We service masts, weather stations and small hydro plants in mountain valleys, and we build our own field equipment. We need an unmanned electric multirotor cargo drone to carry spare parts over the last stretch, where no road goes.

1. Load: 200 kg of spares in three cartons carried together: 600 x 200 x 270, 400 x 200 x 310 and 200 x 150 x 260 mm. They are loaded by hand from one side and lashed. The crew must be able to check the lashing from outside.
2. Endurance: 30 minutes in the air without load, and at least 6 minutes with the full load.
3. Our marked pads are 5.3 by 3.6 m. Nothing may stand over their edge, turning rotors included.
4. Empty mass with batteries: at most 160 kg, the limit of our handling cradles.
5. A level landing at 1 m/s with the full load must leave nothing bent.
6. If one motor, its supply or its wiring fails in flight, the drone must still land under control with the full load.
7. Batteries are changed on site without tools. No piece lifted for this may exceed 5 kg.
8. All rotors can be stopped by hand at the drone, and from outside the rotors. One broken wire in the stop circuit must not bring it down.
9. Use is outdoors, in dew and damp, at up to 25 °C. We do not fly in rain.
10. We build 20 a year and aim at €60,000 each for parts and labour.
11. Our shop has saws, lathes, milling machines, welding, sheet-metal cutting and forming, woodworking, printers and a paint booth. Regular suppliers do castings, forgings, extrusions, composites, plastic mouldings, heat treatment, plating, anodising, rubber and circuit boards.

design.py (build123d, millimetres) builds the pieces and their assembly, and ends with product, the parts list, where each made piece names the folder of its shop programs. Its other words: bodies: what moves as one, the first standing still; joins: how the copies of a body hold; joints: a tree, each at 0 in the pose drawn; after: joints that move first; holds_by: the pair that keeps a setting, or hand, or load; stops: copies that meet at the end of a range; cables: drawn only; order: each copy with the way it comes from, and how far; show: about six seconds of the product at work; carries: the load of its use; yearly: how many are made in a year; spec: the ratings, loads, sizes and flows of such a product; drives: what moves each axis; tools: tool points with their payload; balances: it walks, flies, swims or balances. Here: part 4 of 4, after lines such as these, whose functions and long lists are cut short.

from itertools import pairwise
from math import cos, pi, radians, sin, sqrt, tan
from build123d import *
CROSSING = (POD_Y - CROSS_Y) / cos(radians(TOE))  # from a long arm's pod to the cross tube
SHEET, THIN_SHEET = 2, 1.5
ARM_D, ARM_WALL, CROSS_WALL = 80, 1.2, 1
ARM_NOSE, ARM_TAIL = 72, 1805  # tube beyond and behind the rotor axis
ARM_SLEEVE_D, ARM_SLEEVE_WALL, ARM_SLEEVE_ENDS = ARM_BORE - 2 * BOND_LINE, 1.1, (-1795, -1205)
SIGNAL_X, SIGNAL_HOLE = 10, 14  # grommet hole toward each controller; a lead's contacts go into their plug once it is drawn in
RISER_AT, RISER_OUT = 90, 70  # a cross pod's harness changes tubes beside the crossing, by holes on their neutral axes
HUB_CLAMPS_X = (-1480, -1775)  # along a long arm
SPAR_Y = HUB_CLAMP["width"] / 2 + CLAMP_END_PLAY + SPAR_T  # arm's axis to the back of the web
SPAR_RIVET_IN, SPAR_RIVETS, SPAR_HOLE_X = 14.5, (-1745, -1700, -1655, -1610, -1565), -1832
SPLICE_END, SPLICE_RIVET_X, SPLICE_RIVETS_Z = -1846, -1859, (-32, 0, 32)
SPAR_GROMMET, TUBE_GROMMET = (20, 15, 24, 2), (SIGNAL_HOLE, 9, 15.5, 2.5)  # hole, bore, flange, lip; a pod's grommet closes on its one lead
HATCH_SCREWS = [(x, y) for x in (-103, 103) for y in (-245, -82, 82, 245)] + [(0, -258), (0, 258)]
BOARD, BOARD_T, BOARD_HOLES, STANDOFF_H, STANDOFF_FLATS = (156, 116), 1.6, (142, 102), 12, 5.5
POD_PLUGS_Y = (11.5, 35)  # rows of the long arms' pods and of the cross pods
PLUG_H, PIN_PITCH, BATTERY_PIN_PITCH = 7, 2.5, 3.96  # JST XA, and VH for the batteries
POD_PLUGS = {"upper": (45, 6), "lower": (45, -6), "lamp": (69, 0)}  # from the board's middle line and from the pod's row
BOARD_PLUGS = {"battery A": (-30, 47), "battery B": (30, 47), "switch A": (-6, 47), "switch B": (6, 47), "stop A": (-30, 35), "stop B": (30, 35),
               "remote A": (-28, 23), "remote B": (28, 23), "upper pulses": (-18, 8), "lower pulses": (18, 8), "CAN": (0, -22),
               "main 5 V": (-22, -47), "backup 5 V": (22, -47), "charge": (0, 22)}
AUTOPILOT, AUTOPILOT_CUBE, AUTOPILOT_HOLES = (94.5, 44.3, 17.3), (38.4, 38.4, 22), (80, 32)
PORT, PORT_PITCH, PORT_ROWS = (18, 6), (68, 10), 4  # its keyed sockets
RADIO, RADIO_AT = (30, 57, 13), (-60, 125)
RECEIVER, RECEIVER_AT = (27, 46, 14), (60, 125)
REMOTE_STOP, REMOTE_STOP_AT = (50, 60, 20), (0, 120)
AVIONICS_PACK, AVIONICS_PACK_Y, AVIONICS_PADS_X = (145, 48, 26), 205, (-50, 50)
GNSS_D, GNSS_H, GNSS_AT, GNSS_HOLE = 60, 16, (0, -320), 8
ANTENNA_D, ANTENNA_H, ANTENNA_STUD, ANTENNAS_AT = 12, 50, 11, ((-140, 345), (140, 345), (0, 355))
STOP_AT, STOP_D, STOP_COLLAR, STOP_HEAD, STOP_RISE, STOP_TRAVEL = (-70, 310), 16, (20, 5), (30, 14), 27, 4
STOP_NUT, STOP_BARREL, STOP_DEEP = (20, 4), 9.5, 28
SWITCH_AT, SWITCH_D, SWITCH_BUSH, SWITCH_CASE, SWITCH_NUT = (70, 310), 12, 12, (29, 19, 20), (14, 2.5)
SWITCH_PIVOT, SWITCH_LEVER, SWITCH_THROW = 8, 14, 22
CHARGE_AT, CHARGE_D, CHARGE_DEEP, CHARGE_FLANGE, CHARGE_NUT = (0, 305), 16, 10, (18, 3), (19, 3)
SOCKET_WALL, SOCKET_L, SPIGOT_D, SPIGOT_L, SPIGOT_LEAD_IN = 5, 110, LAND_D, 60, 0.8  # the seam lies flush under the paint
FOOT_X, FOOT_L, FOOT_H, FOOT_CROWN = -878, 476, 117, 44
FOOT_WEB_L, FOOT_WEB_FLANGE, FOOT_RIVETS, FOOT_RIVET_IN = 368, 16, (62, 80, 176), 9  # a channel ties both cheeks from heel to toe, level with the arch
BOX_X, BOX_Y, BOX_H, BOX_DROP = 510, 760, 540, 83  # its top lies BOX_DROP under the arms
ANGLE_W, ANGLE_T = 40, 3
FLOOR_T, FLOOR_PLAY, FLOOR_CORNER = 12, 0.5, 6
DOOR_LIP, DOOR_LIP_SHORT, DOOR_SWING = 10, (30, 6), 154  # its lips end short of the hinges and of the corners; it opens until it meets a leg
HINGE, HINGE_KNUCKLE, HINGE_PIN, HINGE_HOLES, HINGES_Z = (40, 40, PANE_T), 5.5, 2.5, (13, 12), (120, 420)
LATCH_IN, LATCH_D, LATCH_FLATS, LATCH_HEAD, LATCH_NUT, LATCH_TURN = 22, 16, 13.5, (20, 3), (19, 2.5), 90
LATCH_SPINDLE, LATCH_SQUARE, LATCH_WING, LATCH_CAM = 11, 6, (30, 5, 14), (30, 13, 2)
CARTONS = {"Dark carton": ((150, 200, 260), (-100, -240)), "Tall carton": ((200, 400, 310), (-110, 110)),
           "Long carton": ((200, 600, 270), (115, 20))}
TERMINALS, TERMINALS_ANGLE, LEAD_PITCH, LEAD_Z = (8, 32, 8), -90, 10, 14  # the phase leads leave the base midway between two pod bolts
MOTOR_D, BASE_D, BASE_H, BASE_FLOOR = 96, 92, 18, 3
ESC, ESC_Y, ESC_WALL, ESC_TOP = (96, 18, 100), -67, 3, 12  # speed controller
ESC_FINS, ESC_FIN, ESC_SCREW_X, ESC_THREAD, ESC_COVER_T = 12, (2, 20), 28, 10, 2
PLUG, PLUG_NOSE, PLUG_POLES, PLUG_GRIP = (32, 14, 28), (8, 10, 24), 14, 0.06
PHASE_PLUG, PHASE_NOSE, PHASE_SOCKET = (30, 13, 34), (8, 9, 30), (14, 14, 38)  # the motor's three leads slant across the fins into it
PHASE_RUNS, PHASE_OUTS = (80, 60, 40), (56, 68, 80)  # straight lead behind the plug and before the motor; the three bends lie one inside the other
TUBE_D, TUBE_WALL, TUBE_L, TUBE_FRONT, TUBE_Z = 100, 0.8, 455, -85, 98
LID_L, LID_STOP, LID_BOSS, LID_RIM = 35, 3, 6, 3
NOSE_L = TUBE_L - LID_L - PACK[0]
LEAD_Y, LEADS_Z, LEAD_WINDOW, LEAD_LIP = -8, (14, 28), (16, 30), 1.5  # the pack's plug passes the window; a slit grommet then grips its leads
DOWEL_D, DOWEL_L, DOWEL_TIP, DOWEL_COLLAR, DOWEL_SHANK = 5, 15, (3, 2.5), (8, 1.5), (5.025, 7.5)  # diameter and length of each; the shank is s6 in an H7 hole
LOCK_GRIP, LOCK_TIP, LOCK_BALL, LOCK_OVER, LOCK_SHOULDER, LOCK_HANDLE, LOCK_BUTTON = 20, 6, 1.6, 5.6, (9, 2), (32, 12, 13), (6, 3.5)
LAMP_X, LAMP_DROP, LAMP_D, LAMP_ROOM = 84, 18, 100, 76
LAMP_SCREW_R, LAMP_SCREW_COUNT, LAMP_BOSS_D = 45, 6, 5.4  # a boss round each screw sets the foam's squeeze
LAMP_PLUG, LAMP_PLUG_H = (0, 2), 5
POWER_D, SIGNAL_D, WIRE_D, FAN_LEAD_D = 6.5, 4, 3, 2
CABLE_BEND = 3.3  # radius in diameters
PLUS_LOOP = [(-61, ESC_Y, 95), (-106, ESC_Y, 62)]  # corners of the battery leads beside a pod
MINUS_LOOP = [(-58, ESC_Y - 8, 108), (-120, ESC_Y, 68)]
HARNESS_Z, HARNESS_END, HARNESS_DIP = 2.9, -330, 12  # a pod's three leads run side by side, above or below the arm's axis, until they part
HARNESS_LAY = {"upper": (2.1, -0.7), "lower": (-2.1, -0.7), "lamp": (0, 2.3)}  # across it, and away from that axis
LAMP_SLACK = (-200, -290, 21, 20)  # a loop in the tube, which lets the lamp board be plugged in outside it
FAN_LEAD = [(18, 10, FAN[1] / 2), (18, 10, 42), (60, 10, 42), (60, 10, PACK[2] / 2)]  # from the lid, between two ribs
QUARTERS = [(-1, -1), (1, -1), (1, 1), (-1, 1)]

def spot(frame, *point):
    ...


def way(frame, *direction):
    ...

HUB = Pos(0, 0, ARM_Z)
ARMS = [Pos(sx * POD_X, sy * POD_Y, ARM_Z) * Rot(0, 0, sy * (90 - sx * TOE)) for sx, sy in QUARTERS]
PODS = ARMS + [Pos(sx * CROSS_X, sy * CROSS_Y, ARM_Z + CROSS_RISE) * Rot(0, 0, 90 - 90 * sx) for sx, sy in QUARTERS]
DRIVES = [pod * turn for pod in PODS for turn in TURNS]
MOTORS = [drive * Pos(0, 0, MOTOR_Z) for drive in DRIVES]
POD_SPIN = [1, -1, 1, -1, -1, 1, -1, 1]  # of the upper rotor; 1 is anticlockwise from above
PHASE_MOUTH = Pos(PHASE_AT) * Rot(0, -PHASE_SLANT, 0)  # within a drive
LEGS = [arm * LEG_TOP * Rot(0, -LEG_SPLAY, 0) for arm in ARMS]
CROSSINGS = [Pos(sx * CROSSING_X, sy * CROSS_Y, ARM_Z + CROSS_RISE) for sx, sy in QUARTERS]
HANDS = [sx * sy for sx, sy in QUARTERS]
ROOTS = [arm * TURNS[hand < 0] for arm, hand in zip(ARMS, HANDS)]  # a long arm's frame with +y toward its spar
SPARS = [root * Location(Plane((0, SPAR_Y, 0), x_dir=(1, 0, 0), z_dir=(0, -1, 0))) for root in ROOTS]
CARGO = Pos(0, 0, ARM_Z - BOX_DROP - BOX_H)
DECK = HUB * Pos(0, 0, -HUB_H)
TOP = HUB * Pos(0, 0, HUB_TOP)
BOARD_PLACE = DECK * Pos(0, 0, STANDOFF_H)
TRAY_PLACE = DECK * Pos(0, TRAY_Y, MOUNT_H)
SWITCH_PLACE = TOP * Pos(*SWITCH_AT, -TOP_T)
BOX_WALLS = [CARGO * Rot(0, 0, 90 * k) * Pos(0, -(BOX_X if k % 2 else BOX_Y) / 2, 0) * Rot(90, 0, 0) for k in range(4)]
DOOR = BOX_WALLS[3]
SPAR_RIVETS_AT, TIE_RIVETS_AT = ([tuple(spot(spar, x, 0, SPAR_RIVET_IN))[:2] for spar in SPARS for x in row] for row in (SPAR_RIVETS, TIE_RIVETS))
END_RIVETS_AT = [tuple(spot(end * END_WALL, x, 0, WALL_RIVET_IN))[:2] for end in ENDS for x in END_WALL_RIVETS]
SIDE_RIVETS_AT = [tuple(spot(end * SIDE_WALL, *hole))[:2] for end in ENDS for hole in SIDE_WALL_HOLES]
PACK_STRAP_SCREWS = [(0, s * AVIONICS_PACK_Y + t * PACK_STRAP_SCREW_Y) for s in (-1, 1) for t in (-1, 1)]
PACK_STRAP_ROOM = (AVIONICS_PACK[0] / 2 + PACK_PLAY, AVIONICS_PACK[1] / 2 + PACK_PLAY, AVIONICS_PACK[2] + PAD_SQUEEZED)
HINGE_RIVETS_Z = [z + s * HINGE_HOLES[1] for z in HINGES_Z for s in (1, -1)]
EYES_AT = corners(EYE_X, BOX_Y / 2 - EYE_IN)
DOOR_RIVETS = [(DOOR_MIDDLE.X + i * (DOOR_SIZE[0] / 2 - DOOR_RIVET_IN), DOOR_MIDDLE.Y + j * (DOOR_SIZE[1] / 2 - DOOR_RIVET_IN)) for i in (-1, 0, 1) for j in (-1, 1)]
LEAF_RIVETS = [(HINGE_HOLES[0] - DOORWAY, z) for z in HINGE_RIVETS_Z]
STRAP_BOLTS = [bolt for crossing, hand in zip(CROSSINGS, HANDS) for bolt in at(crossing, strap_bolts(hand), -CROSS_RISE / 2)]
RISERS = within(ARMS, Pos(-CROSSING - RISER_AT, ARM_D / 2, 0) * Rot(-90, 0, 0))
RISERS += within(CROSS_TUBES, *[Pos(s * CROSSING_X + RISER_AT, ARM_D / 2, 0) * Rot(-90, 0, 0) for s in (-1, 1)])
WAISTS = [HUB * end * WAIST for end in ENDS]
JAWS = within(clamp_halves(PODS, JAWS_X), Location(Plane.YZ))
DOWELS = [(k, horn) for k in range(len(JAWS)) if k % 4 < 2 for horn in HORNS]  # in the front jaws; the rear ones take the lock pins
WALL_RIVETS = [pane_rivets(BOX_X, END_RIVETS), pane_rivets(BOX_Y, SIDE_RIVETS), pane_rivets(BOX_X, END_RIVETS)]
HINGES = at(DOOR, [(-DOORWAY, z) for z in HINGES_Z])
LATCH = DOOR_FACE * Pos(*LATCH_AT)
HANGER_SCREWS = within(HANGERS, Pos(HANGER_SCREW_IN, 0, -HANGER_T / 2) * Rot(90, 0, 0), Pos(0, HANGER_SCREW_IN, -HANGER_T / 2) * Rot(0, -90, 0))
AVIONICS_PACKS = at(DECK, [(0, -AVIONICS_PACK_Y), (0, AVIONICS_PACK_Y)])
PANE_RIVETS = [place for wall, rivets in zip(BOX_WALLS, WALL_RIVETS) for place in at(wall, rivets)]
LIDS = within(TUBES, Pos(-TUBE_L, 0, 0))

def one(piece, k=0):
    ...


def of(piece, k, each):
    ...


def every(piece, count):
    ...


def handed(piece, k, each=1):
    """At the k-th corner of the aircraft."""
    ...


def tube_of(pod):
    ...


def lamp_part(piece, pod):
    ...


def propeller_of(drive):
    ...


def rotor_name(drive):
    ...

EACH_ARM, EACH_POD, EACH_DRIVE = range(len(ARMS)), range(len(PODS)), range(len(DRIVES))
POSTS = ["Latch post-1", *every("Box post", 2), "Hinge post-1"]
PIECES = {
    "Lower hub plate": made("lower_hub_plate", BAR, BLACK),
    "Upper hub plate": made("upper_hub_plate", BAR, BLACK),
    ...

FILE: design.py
# Joins

def joins():
    found = [[nut, "Upper hub plate-1", "press"] for nut in every("Hatch nut", len(HATCH_SCREWS))]
    found += [[nut, "Lower hub plate-1", "press"] for nut in every("Battery strap nut", len(PACK_STRAP_SCREWS))]
    found += [[dowel, one("Battery jaw", k), "press"] for dowel, (k, _) in zip(every("Jaw dowel", len(DOWELS)), DOWELS)]
    found += [[piece, "Lower hub plate-1", "glue"] for piece in ("Telemetry radio-1", "Control receiver-1", "Remote stop-1", *every("Battery pad", 4))]
    found += [[piece, "Upper hub plate-1", "glue"] for piece in ("Satellite receiver-1", "Hatch gasket-1")]
    found += [["Charge socket cap-1", "Charge socket-1", "press"]]
    found += [[stop, "Lower hub plate-1", "glue"] for stop in every("Battery stop", 4)]  # epoxy
    found += [["Rail tube-1", "Box side rail-1", "weld"], ["Rail tube-2", "Door sill-1", "weld"]]  # TIG seams under the posts
    found += [[one(name), "Box floor-1", "rests"] for name in CARTONS]
    for k in EACH_ARM:
        leg, socket, plate, halves = one("Leg tube", k), one("Leg socket", k), one("Leg plate", k), of("Leg clamp", k, 4)
        found += [[pin, half, "press"] for pin, half in zip(of("Leg pin", k, 2), halves[0::2])] + [[halves[3], tube_of(k), "clamp"]]
        found += [[one("Arm bung", k), tube_of(k), "glue"], [one("Arm sleeve", k), tube_of(k), "glue"]]
        found += [[leg, socket, "glue"]] + [[sleeve, leg, "glue"] for sleeve in of("Foot sleeve", k, 2)]  # epoxy
        found += [[socket, plate, "weld"]] + [[gusset, piece, "weld"] for gusset in of("Leg gusset", k, 2) for piece in (socket, plate)]  # TIG fillets
        found += [[sole, one(f"Foot cheek {side}", k), "glue"] for sole in of("Sole", k, 2) for side in ("left", "right")]
        rails = one("Box end rail", k // 2), "Door sill-1" if k in (0, 3) else "Box side rail-1"
        found += [[*rails, "weld"]] + [[POSTS[k], rail, "weld"] for rail in rails]  # TIG butt seams
    for k in EACH_POD:
        found += [[one("Pod pin", k), of("Pod clamp", k, 4)[1], "press"], [of("Battery jaw", k, 4)[0], tube_of(k), "clamp"]]
    for k in EACH_DRIVE:
        found += [[one("Lid pad", k), one("Battery fan", k), "glue"]]
        found += [[one("Controller cover", k), one("Controller case", k), "glue"]]  # sealed as sold
        # Sprung contacts hold both plugs and a hand pulls them
        found += [[one(f"{plug} plug", k), one("Controller case", k), "press"] for plug in ("Battery", "Motor")]
    return found


# Order of assembly

UP, DOWN, OUT, IN, LEFT, RIGHT = (0, 0, 1), (0, 0, -1), (1, 0, 0), (-1, 0, 0), (0, 1, 0), (0, -1, 0)


def put(names, direction=None, travel=0, frame=HUB):
    step = {"put": [names] if isinstance(names, str) else names}
    return step | {"from": way(frame, *direction), "travel": travel} if direction else step


def group(name, steps, direction, travel, frame=HUB):
    return [{"group": name, "steps": steps}, put(f"@{name}", direction, travel, frame)]


def move(names, frame, *path):
    """The moves lead from its place outward."""
    return put(names) | {"path": [way(frame, *leg) for leg in path]}


def spar_steps(side):
    """The two spars of one side are spliced on the bench."""
    both = ((1, 2), (3, 0))[side]
    steps = [put(one("Web splice", side))]
    for k in both:
        steps += [put(one("Spar", k), UP, 20, SPARS[k]), put(of("Splice rivet", k, len(SPLICE_RIVETS_Z)), DOWN, 20, SPARS[k]), put(one("Spar grommet", k), UP, 30, SPARS[k])]
    return group(f"spars {side + 1}", steps, UP, 120)


def root_steps(k):
    """The clamps go into the riveted hub from its open side and hang on their bolts; the arm slides through the slack halves, as it does when it is changed."""
    root, halves = ROOTS[k], of("Hub clamp", k, 4)
    arm = [put(one("Long arm", k)), put(one("Arm sleeve", k), IN, ARM_TAIL + ARM_SLEEVE_ENDS[1] + 20, root), put(one("Sleeve rivet", k), LEFT, 20, ARMS[k]),
           put(one("Arm bung", k), IN, 20, root)]
    return [put(one("Cargo post", k), RIGHT, 200, root), put(halves[0::2], RIGHT, 200, root), put(halves[1::2], RIGHT, 200, root), put(of("Hub bolt", k, 4), UP, 140),
            *group(f"long arm {k + 1}", arm, OUT, ARM_TAIL + HUB_CLAMPS_X[0] + 50, root), put(of("Arm lock screw", k, 2), UP, 30), put(of("Hub nut", k, 4), DOWN, 25)]


def hub_steps():
    rivets = lambda side: every(f"{side} spar rivet", len(SPAR_RIVETS_AT)) + every(f"{side} wall rivet", len(END_RIVETS_AT))
    steps = [put("Lower hub plate-1"), put(every("Battery strap nut", 4), DOWN, 10), put(every("Board standoff", 4) + every("Tray mount", 4), UP, 20),
             put(of("Board screw", 1, 4) + of("Mount nut", 1, 4), DOWN, 15), put("Distribution board-1", UP, 110), put(every("Board screw", 4), UP, 15)]
    steps += group("autopilot on its tray", [put("Autopilot tray-1"), put("Autopilot-1", UP, 10), put(every("Autopilot screw", 4), DOWN, 15)], UP, 110)
    steps += [put(every("Mount nut", 4), UP, 15), put(["Telemetry radio-1", "Control receiver-1", "Remote stop-1", *every("Battery pad", 4), *every("Battery stop", 4)], UP, 120),
              put(every("Avionics battery", 2), UP, 120), put(every("Battery strap", 2), UP, 120), put(every("Battery strap screw", 4), UP, 15)]
    steps += [*spar_steps(0), *spar_steps(1), put(every("End wall", 2), UP, 120), put(rivets("Lower"), DOWN, 20)]
    top = [put("Upper hub plate-1"), put(every("Hatch nut", len(HATCH_SCREWS)), DOWN, 10), put("Hatch gasket-1", UP, 10),
           put(["Satellite receiver-1", "Charge socket-1", *every("Antenna", len(ANTENNAS_AT))], UP, 20), put("Charge socket cap-1", UP, 15),
           put(["Charge socket nut-1", *every("Antenna nut", len(ANTENNAS_AT))], DOWN, 15),
           put(["Stop button body-1", "Stop button head-1"], UP, 35), put("Stop button nut-1", DOWN, 35),
           put(["Master switch body-1", "Master switch lever-1"], DOWN, 35), put("Master switch nut-1", UP, 35)]
    steps += group("hub top", top, UP, 40)
    steps += [put(rivets("Upper"), UP, 20), *[put(of("Spar tie", side, 2), OUT, 200, WAISTS[side]) for side in (0, 1)],
              put(every("Upper tie rivet", len(TIE_RIVETS_AT)), UP, 20), put(every("Lower tie rivet", len(TIE_RIVETS_AT)), DOWN, 20)]
    steps += [step for k in EACH_ARM for step in root_steps(k)]
    for side, waist in enumerate(WAISTS):
        steps += [put([one("Hub post", k) for k in ((1, 2), (3, 0))[side]], OUT, 50, waist), put(one("Side wall", side), OUT, 120, waist)]
    steps += [put(every("Post bolt", 4), UP, 140), put(every("Post nut", 4), DOWN, 25),
              put(every("Upper side rivet", len(SIDE_RIVETS_AT)), UP, 20), put(every("Lower side rivet", len(SIDE_RIVETS_AT)), DOWN, 20),
              put([name for k in EACH_ARM for name in handed("Cargo hanger", k)], DOWN, 20), put(every("Cargo bolt", 4), UP, 140)]
    return steps + [put(every("Hatch spacer", len(HATCH_SCREWS)), UP, 10), put("Hatch-1", UP, 20), put(every("Hatch screw", len(HATCH_SCREWS)), UP, 15)]


def leg_steps(k):
    arm, halves, gussets, each = ARMS[k], of("Leg clamp", k, 4), of("Leg gusset", k, 2), 2 * len(FOOT_RIVETS)
    foot = [put(one("Foot web", k)), put(one("Foot cheek left", k), LEFT, 50, arm), put(one("Foot cheek right", k), RIGHT, 50, arm),
            put(of("Foot rivet", 2 * k, each), LEFT, 20, arm), put(of("Foot rivet", 2 * k + 1, each), RIGHT, 20, arm), put(of("Sole", k, 2), DOWN, 10)]
    root = [put(one("Leg plate", k)), put(one("Leg socket", k), DOWN, 20), put(gussets[0], LEFT, 30, arm), put(gussets[1], RIGHT, 30, arm)]
    rivets, bushes = of("Leg rivet", k, 2), of("Foot bush", k, 4)
    leg = [put(one("Leg tube", k)), *group(f"leg root {k + 1}", root, UP, SPIGOT_L + 10, LEGS[k]), put(rivets[0], LEFT, 20, arm), put(rivets[1], RIGHT, 20, arm),
           put(of("Foot sleeve", k, 2), RIGHT, 90, arm), *group(f"foot {k + 1}", foot, DOWN, FOOT_H, LEGS[k]), put(bushes[0::2], RIGHT, 20, arm), put(bushes[1::2], LEFT, 20, arm),
           put(of("Foot bolt", k, 2), RIGHT, 110, arm), put(of("Foot nut", k, 2), LEFT, 25, arm)]
    return [put(halves[0::2], UP, 60), put(of("Leg pin", k, 2), UP, 25), put(halves[1::2], DOWN, 60), *group(f"leg {k + 1}", leg, DOWN, 20),
            put(of("Leg bolt", k, 4), DOWN, 130), put(of("Leg nut", k, 4), UP, 20)]


def crossing_steps():
    straps = [name for k in EACH_ARM for name in handed("Cross strap", k, 2)]
    upper, lower = ([name for k in EACH_ARM for name in of("Strap block", 2 * k + side, 4)] for side in (0, 1))
    return [put([name for k in EACH_ARM for name in handed("Cross saddle", k)], UP, 30), put(every("Cross tube", 2), UP, 30), put(straps[0::2], UP, 90),
            put(every("Strap rivet", len(CROSSINGS)), UP, 20), put(upper, UP, 90), put(every("Strap bolt", len(STRAP_BOLTS)), UP, 40),
            put(straps[1::2], DOWN, 90), put(lower, DOWN, 90), put(every("Strap nut", len(STRAP_BOLTS)), DOWN, 20),
            *[put(one("Riser grommet", k), UP, 15, riser) for k, riser in enumerate(RISERS)]]


def battery_steps(k):
    """The tube is filled and screwed shut on the bench. It is laid on the jaws, pushed forward onto the dowels, pinned and plugged in."""
    drive, screws = DRIVES[k], of("Lid screw", k, 2) + of("Nose screw", k, 2)
    lid = [put(one("Battery lid", k)), put(one("Battery fan", k), OUT, 50, drive), put(one("Lid pad", k), OUT, 25, drive)]
    tube = [put(one("Battery tube", k)), put(one("Nose cap", k), OUT, NOSE_L + 20, drive), put(one("Battery pack", k), IN, TUBE_L, drive),
            put(one("Lead grommet", k), OUT, 15, drive), *group(f"lid {k + 1}", lid, IN, LID_L + 20, drive),
            put(screws[0::2], RIGHT, 20, drive), put(screws[1::2], LEFT, 20, drive), put(of("Ear bush", k, 4), OUT, 20, drive)]
    return [{"group": f"battery {k + 1}", "steps": tube}, move(f"@battery {k + 1}", drive, (-DOWEL_L - 2, 0, 0), (0, 0, 30)),
            put(of("Battery lock pin", k, 2), IN, LOCK_GRIP + LOCK_TIP + 4, drive), move(one("Battery plug", k), drive, (-PLUG_NOSE[0] - 2, 0, 0), (0, -100, 0))]


def drive_steps(k):
    drive = DRIVES[k]
    motor = [one(f"Motor {part}", k) for part in ("base", "stator", "shaft", "magnets", "bell")] + of("Motor bearing", k, 2)
    steps = [put(one("Motor plate", k)), put(motor, UP, 20, drive), put(of("Motor screw", k, 4), DOWN, 20, drive),
             put([one(f"Controller {part}", k) for part in ("case", "board", "cover")], DOWN, 20, drive), put(of("Controller screw", k, 2), UP, 20, drive)]
    return group(f"drive {k + 1}", steps, UP, 110, drive)


def jaw_steps(k):
    jaw, dowels = one("Battery jaw", k), [one("Jaw dowel", i) for i, (owner, _) in enumerate(DOWELS) if owner == k]
    return group(f"jaw {k + 1}", [put(jaw), put(dowels, DOWN, 20, JAWS[k])], OUT, 60, JAWS[k]) if dowels else [put(jaw, OUT, 60, JAWS[k])]


def pod_steps(k):
    """Draw cords pull each controller's lead and the lamp's through the tubes to the hub; holder and riser grommets are bedded in sealant."""
    pod, halves, both = PODS[k], of("Pod clamp", k, 4), (2 * k, 2 * k + 1)
    steps = [step for jaw in range(4 * k, 4 * k + 4) for step in jaw_steps(jaw)] + [put(one("Lamp holder", k), OUT, 30, pod)]
    for side, drive in enumerate(both):
        frame = DRIVES[drive]
        steps += [put(of("Jaw screw", k, 4)[side::2] + [one("Holder screw", drive)], LEFT, 60, frame), put(one("Pod grommet", drive), RIGHT, 15, frame)]
        steps += [put(one("Side panel", drive), LEFT, 10, frame), put(of("Panel screw", drive, 2), LEFT, 20, frame)] * (k in EACH_ARM)
    steps += [put(halves[0::2], UP, 60), put(halves[1::2], DOWN, 60), put(one("Pod pin", k), DOWN, 25), *drive_steps(both[0]), *drive_steps(both[1]),
              put(of("Pod bolt", k, 4), UP, 130), put(of("Pod nut", k, 4), DOWN, 20),
              *[put(one("Motor plug", drive), OUT, 20, DRIVES[drive] * PHASE_MOUTH) for drive in both],
              *[put(name, OUT, 15, pod) for name in (lamp_part("lamp board", k), one("Lamp gasket", k), lamp_part("lamp dome", k))],
              put(of("Lamp screw", k, LAMP_SCREW_COUNT), OUT, 20, pod)]
    return steps + battery_steps(both[0]) + battery_steps(both[1])


def propeller_steps(side):
    drives, direction = EACH_DRIVE[side::2], (UP, DOWN)[side]
    return [put([propeller_of(k) for k in drives], direction, 30), put([one("Propeller cap", k) for k in drives], direction, 15),
            put([screw for k in drives for screw in of("Propeller screw", k, 4)], direction, 55)]


def door_steps():
    door = [put("Door frame-1"), *[put([one("Hinge fixed leaf", k), one("Hinge moving leaf", k)], DOWN, 10, DOOR) for k in range(len(HINGES))],
            put(every("Leaf rivet", len(LEAF_RIVETS)), UP, 20, DOOR), put("Door pane-1", DOWN, 10, DOOR), put(every("Door washer", len(DOOR_RIVETS)), DOWN, 10, DOOR),
            put(every("Door rivet", len(DOOR_RIVETS)), UP, 20, DOOR), put(["Latch body-1", "Latch wing-1"], UP, 20, DOOR),
            *[put(f"Latch {part}-1", DOWN, 15, DOOR) for part in ("nut", "cam", "screw")]]
    return [{"group": "door", "steps": door}, move("@door", DOOR, (LATCH_IN - LATCH_CAM[0] - 1, 0, 0), (0, 0, 30)), put(every("Hinge rivet", len(HINGE_RIVETS_Z)), UP, 20, DOOR)]


def cargo_steps():
    """The box is hung once, empty; the cartons go in over the sill."""
    steps = [put(every("Box end rail", 2)), put(["Box side rail-1", "Door sill-1"], UP, 50), put(POSTS, UP, 20), put(every("Rail tube", 2), DOWN, 20),
             put("Box floor-1", UP, BOX_H),
             put([*every("End pane", 2), "Side pane-1"], UP, BOX_H)]
    numbers = iter(range(len(PANE_RIVETS)))
    for wall, places in zip(BOX_WALLS, WALL_RIVETS):
        here = [next(numbers) for _ in places]
        steps += [put([one("Pane washer", k) for k in here], DOWN, 10, wall), put([one("Pane rivet", k) for k in here], UP, 20, wall)]
    steps += [put(every("Lashing eye", len(EYES_AT)), UP, 30), put(every("Eye nut", len(EYES_AT)), DOWN, 15)]
    return [*group("cargo box", steps, DOWN, 40), *[put(one("Hanger screw", k), UP, 20, place) for k, place in enumerate(HANGER_SCREWS)],
            *[move(one(name), CARGO, (0, 0, ANGLE_W), (-BOX_X, 0, 0)) for name in reversed(CARTONS)], *door_steps()]


# Rails:
# - 16 drive rails, 46.8 V, 180 A peak: one 15 Ah pack in each battery tube, with its own 200 A fuse; 8 AWG leads; the anti-spark plug is the disconnect.
#   The pack balances its own cells. Its data lead, in the same plug, gives every cell's voltage and temperature to the charger, or through the controller
#   to the autopilot; in flight it does not cut, and the autopilot lands when a cell reaches 70 C.
# - Avionics rails A and B, 11.1 V, 1.5 A each: a 5 Ah battery, a 5 A fuse and a pole of the master switch. The two share only ground.
#   Each battery is charged in place, at 13 V and 3 A, from its own two pins of the charge socket, through a diode that keeps the socket dead.
# - Main 5 V from A and backup 5 V from B, 2 A each, each converter behind a fuse of its own, to the autopilot, which feeds the radio and both receivers.
# - Lamp rails, 11 V, 0.8 A each, behind fuses of their own: A feeds the lamps of the long arms and B those of the cross tubes.
# - Enable A and enable B, 11 V, 0.06 A: each from its own rail and fuse through one contact of the stop button and one of the remote stop.
#   The autopilot measures both, so it sees each battery's voltage and does not arm with a channel open.
# Loads:
# - Each motor: its own 200 A controller, by three 8 AWG phase leads and a plug. No brake and no encoder: the controller reads the windings.
# - Each controller: throttle pulses, CAN and enable by a five-core lead of its own, which runs unbroken from its potting to its own plug on the distribution
#   board, so a broken lead or a lost plug stops one motor. A resistor and a diode from each channel feed its enable, 6 mA: an open channel stops nothing.
#   CAN is the second throttle path and carries telemetry, one bus for the upper controllers and one for the lower, at 250 kbit/s: CiA 301 allows stubs
#   of 11 m and 55 m in all, and each star has 3 m and 23 m.
# - Each battery fan: 0.3 A by a two-core lead from its own pack, whose board runs it above 30 C.
# - Each lamp board: a two-core lead from the distribution board. It carries no flight signal.
# - Stop button and remote stop: either opens both channels, which shuts off all 16 controllers' gate drivers. The remote stop has its own transmitter and keeps
#   its state without link or supply; the crew works it from outside the rotors, and it stays open while they plug in, load or switch on.

def cable(d, finish, *points, beside=0):
    """Through points, with each corner rounded; a thin lead beside a thicker one takes its bends."""
    ways = [(b - a).normalized() for a, b in pairwise(points)]
    through = [(points[0], ways[0])]
    for corner, (come, go) in zip(points[1:], pairwise(ways)):
        setback = CABLE_BEND * max(d, beside) * tan(radians(come.get_angle(go) / 2))
        through += [(corner - come * setback, come), (corner + go * setback, go)]
    return {"d": d, "finish": finish, "through": [["frame", *point] for point in through + [(points[-1], ways[-1])]]}


def run(frame, *points):
    return [spot(frame, *point) for point in points]

def battery_leads(drive):
    """Out of the nose cap, down beside the pod and into the plug; the data lead lies between the two poles."""
    plus, minus = ([Vector(point) for point in [(TUBE_FRONT - NOSE_L, LEAD_Y, TUBE_Z + z), (bends[0][0], LEAD_Y, TUBE_Z + z), *bends,
                                                (bends[-1][0], ESC_Y, pole * PLUG_POLES / 2), (-ESC[0] / 2 - PLUG[0], ESC_Y, pole * PLUG_POLES / 2)]]
                   for z, bends, pole in zip(LEADS_Z, (PLUS_LOOP, MINUS_LOOP), (1, -1)))
    data = [(a + b) / 2 for a, b in zip(plus, minus)]
    return [cable(POWER_D, "red rubber", *run(drive, *plus)), cable(POWER_D, "black rubber", *run(drive, *minus)), cable(WIRE_D, "black rubber", *run(drive, *data))]


def drive_cables(k):
    drive, terminals = DRIVES[k], MOTORS[k] * Rot(0, 0, TERMINALS_ANGLE)
    found = battery_leads(drive)
    for pole, straight, out in zip((-LEAD_PITCH, 0, LEAD_PITCH), PHASE_RUNS, PHASE_OUTS):
        over_fins = run(drive * PHASE_MOUTH, (PHASE_PLUG[0], 0, pole), (PHASE_PLUG[0] + straight, 0, pole))
        found += [cable(POWER_D, "black rubber", *over_fins, *run(terminals, (MOTOR_D / 2 + out, -pole, LEAD_Z), (MOTOR_D / 2, -pole, LEAD_Z)))]
    return found + [cable(FAN_LEAD_D, "black rubber", *run(LIDS[k], *FAN_LEAD))]


def alongside(points, offset):
    """The same way, moved across itself by an offset that turns with it at each corner."""
    found = [points[0] + offset]
    for before, corner, after in zip(points, points[1:], points[2:]):
        come, go = (corner - before).normalized(), (after - corner).normalized()
        mitred = offset - come * (offset.dot(come + go) / come.dot(come + go))
        found.append(corner + mitred)
        offset = mitred - go * mitred.dot(go)
    return found + [points[-1] + offset]


def pod_plug(k, name):
    """On the distribution board."""
    (sx, sy), (x, y) = QUARTERS[k % 4], POD_PLUGS[name]
    return sx * x, sy * POD_PLUGS_Y[k >= len(ARMS)] - sx * y


def harness(k):
    """A pod's three leads, from the board through a spar and a long arm; those of the cross pods climb to their tube beside the crossing."""
    arm, hand, side = ARMS[k % 4], HANDS[k % 4], 1 if k >= len(ARMS) else -1
    z = side * HARNESS_Z
    middle = run(arm, (SPAR_HOLE_X, hand * (SPAR_Y + SPAR_GROMMET[0]), z), (SPAR_HOLE_X, 0, z), (HUB_CLAMPS_X[0], 0, z))
    if side > 0:
        axis, outside = (0, 0, -ARM_D / 2), (0, 0, RISER_OUT - ARM_D / 2)
        middle += run(RISERS[k % 4], axis, outside) + run(RISERS[k], outside, axis)
    else:
        middle += run(arm, (-CROSSING - RISER_AT, 0, -HARNESS_DIP))
    middle += run(PODS[k], (HARNESS_END, 0, 0))
    (front, back, wide, rise), low = LAMP_SLACK, LAMP_PLUG[1] - LAMP_DROP
    into_controller = (SIGNAL_X, -SIGNAL_D, 0), (SIGNAL_X, ESC_Y + ESC[1] / 2 + ESC_COVER_T, 0)
    ends = {"upper": run(DRIVES[2 * k], *into_controller), "lower": run(DRIVES[2 * k + 1], *into_controller),
            "lamp": run(PODS[k], (front, wide, rise), (front, -wide, rise), (back, -wide, rise), (back, 0, low), (LAMP_X - BOARD_T - LAMP_PLUG_H, 0, low))}
    found = []
    for name, (across, away) in HARNESS_LAY.items():
        points, plug = alongside(middle, way(arm, -hand * across, 0, side * away)), spot(BOARD_PLACE, *pod_plug(k, name), BOARD_T + PLUG_H)
        found += [cable(WIRE_D if name == "lamp" else SIGNAL_D, "black rubber", plug, Vector(plug.X, plug.Y, points[0].Z), *points, *ends[name], beside=SIGNAL_D)]
    return found


def link(start, end, height, finish="black rubber", d=WIRE_D):
    """A lead in the hub that leaves and arrives upright, and runs level at height above the hub's floor."""
    level = DECK.position.Z + height
    return cable(d, finish, start, Vector(start.X, start.Y, level), Vector(end.X, end.Y, level), end)


def hub_cables():
    plug = lambda name, dx=0: spot(BOARD_PLACE, BOARD_PLUGS[name][0] + dx, BOARD_PLUGS[name][1], BOARD_T + PLUG_H)
    port = lambda column, row: spot(TRAY_PLACE, column * PORT_PITCH[0] / 2, ((PORT_ROWS - 1) / 2 - row) * PORT_PITCH[1], SHEET + AUTOPILOT[2] - 1)
    radio, receiver, remote = (spot(DECK, *at, size[2]) for at, size in ((RADIO_AT, RADIO), (RECEIVER_AT, RECEIVER), (REMOTE_STOP_AT, REMOTE_STOP)))
    ports = {"main 5 V": (-1, 0), "upper pulses": (-1, 1), "CAN": (-1, 2), "backup 5 V": (1, 0), "lower pulses": (1, 1)}
    found = [link(plug(name), port(*at), 62 + 5 * at[1]) for name, at in ports.items()]
    found += [link(port(1, 3), spot(TOP, *GNSS_AT, 0), 80), link(port(-1, 3), radio - Vector(0, 15, 0), 78), link(port(1, 2), receiver - Vector(0, 15, 0), 78)]
    found += [link(unit_ + Vector(0, 15, 0), spot(TOP, *antenna, -ANTENNA_STUD), 90, d=2) for unit_, antenna in zip((radio, receiver, remote), ANTENNAS_AT)]
    for channel_, pack, side in zip("AB", AVIONICS_PACKS, (-1, 1)):
        found += [link(spot(pack, side * (AVIONICS_PACK[0] / 3 + pole * WIRE_D), 17, PACK_STRAP_ROOM[2]), plug(f"battery {channel_}", side * pole * BATTERY_PIN_PITCH / 2), 84, finish)
                  for pole, finish in ((-1, "red rubber"), (1, "black rubber"))]
        found += [link(plug(f"remote {channel_}"), remote + Vector(side * 15, -15, 0), 40)]
        for pole in (-1, 1):
            found += [link(plug(f"stop {channel_}", pole * PIN_PITCH / 2), spot(TOP, STOP_AT[0] + pole * WIRE_D, STOP_AT[1] - side * WIRE_D, -STOP_DEEP), 62 + 2 * side, d=2),
                      link(plug(f"switch {channel_}", pole * PIN_PITCH / 2), spot(SWITCH_PLACE, (2 * side + pole) * WIRE_D, 0, -SWITCH_CASE[2]), 50, "red rubber", 2),
                      link(plug("charge", (side + pole / 2) * PIN_PITCH), spot(TOP, CHARGE_AT[0] + side * 2, CHARGE_AT[1] + pole * 2, -CHARGE_DEEP), 70 + 1.5 * pole,
                           "red rubber" if pole == side else "black rubber", 2)]
    return found


# Lift, after coaxial losses and the drag of the pods: 140 kg and the full payload weigh 3,340 N and hover at 3,270 rpm and 11 N m a motor.
# At full speed the rotors take 15.5 N m and 178 A and lift 4,600 N. The 110 KV winding holds that speed until the packs are down to 44.2 V; at 42 V it gives 4,300 N.
# Cooling: in that hover a pack's 7 mOhm cells make 280 W and its fan takes 7.5 W/K; from 25 C they end the flight at 51 C, or at 64 C when aged to 10 mOhm and retired.
RATED, PEAK, FULL_RPM, THRUSTS, PAYLOAD = 11.5, 17, 3800, (355, 255), 200  # N m, N m, rpm, N of an upper and a lower rotor, kg


def spin(turns, seconds):
    """All rotors run, each pair against each other."""
    return {"move": {rotor_name(k): 360 * turns * POD_SPIN[k // 2] for k in EACH_DRIVE}, "seconds": seconds, "steady": True}


def rotor_body(k):
    return [one(piece, k) for piece in ("Motor bell", "Motor magnets", "Motor shaft", "Propeller cap")] + [propeller_of(k), *of("Propeller screw", k, 4)]


def rotor_joint(k):
    return {"name": rotor_name(k), "type": "hinge", "on": "frame", "moves": rotor_name(k), "at": MOTORS[k].position, "axis": way(MOTORS[k], *UP)}


def rotor_drive(k):
    return {"joint": rotor_name(k), "by": [one("Motor stator", k), one("Motor magnets", k)],
            "rated": RATED, "peak": PEAK, "speed": FULL_RPM * 360 / 60, "brake": False}


product = {
    "name": "Sixteen-rotor heavy-lift cargo drone",
    "yearly": 20,
    "pieces": PIECES,
    "bodies": {
        "frame": ["Lower hub plate-1"],
        **{rotor_name(k): rotor_body(k) for k in EACH_DRIVE},
        "door": ["Door frame-1", "Door pane-1", "Latch body-1", "Latch nut-1", *every("Hinge moving leaf", len(HINGES)), *every("Leaf rivet", len(LEAF_RIVETS)),
                 *every("Door rivet", len(DOOR_RIVETS)), *every("Door washer", len(DOOR_RIVETS))],
        "door latch": ["Latch wing-1", "Latch cam-1", "Latch screw-1"],
        "stop button": ["Stop button head-1"],
        "master switch": ["Master switch lever-1"],
    },
    "joins": joins(),
    "joints": [
        *map(rotor_joint, EACH_DRIVE),
        {"name": "door", "type": "hinge", "on": "frame", "moves": "door", "at": spot(HINGES[0], 0, 0, HINGE_KNUCKLE / 2), "axis": DOWN,
         "range": [0, DOOR_SWING], "after": {"door latch": LATCH_TURN}, "holds_by": ["Latch cam-1", "Latch post-1"]},
        {"name": "door latch", "type": "hinge", "on": "door", "moves": "door latch", "at": LATCH.position, "axis": way(LATCH, *UP),
         "range": [0, LATCH_TURN], "holds_by": ["Latch wing-1", "Latch body-1"]},
        {"name": "stop button", "type": "slide", "on": "frame", "moves": "stop button", "at": spot(TOP, *STOP_AT, STOP_RISE), "axis": DOWN,
         "range": [0, STOP_TRAVEL], "holds_by": ["Stop button head-1", "Stop button body-1"]},
        {"name": "master switch", "type": "hinge", "on": "frame", "moves": "master switch", "at": spot(SWITCH_PLACE, 0, 0, SWITCH_PIVOT), "axis": LEFT,
         "range": [0, SWITCH_THROW], "holds_by": ["Master switch lever-1", "Master switch body-1"]},
    ],
    "stops": [{"joint": "door", "at": 0, "between": ["Door pane-1", "Door sill-1"]}, {"joint": "door", "at": DOOR_SWING, "between": ["Door frame-1", "Leg gusset-7"]}],
    "drives": [*map(rotor_drive, EACH_DRIVE)],
    "tools": [{"on": "Box floor-1", "at": spot(CARGO, 0, 0, ANGLE_T + FLOOR_T), "payload_kg": PAYLOAD}],
    "balances": True,
    "carries": [{"on": ["Box floor-1"], "newtons": 10 * PAYLOAD}],
    "cables": [*[lead for k in EACH_DRIVE for lead in drive_cables(k)], *[lead for k in EACH_POD for lead in harness(k)], *hub_cables()],
    "order": [*hub_steps(), *[step for k in EACH_ARM for step in leg_steps(k)], *crossing_steps(), *[step for k in EACH_POD for step in pod_steps(k)],
              *propeller_steps(0), *propeller_steps(1), *cargo_steps()],
    "show": [*[{"move": {joint: to}, "seconds": seconds} for joint, to, seconds in
               (("door latch", LATCH_TURN, 0.2), ("door", 90, 0.6), ("door", 0, 0.6), ("door latch", 0, 0.2), ("master switch", SWITCH_THROW, 0.2))],
             {"light": True, "seconds": 0.3}, spin(1, 1), spin(3, 1.2), spin(8, 2)],
    "spec": {"grams": 122000, "volts": 46.8, "watts": 20800, "run_hours": 0.5,
             "loads": [{"on": one("Motor plate", k), "newtons": THRUSTS[k % 2], "way": UP} for k in EACH_DRIVE]},
}
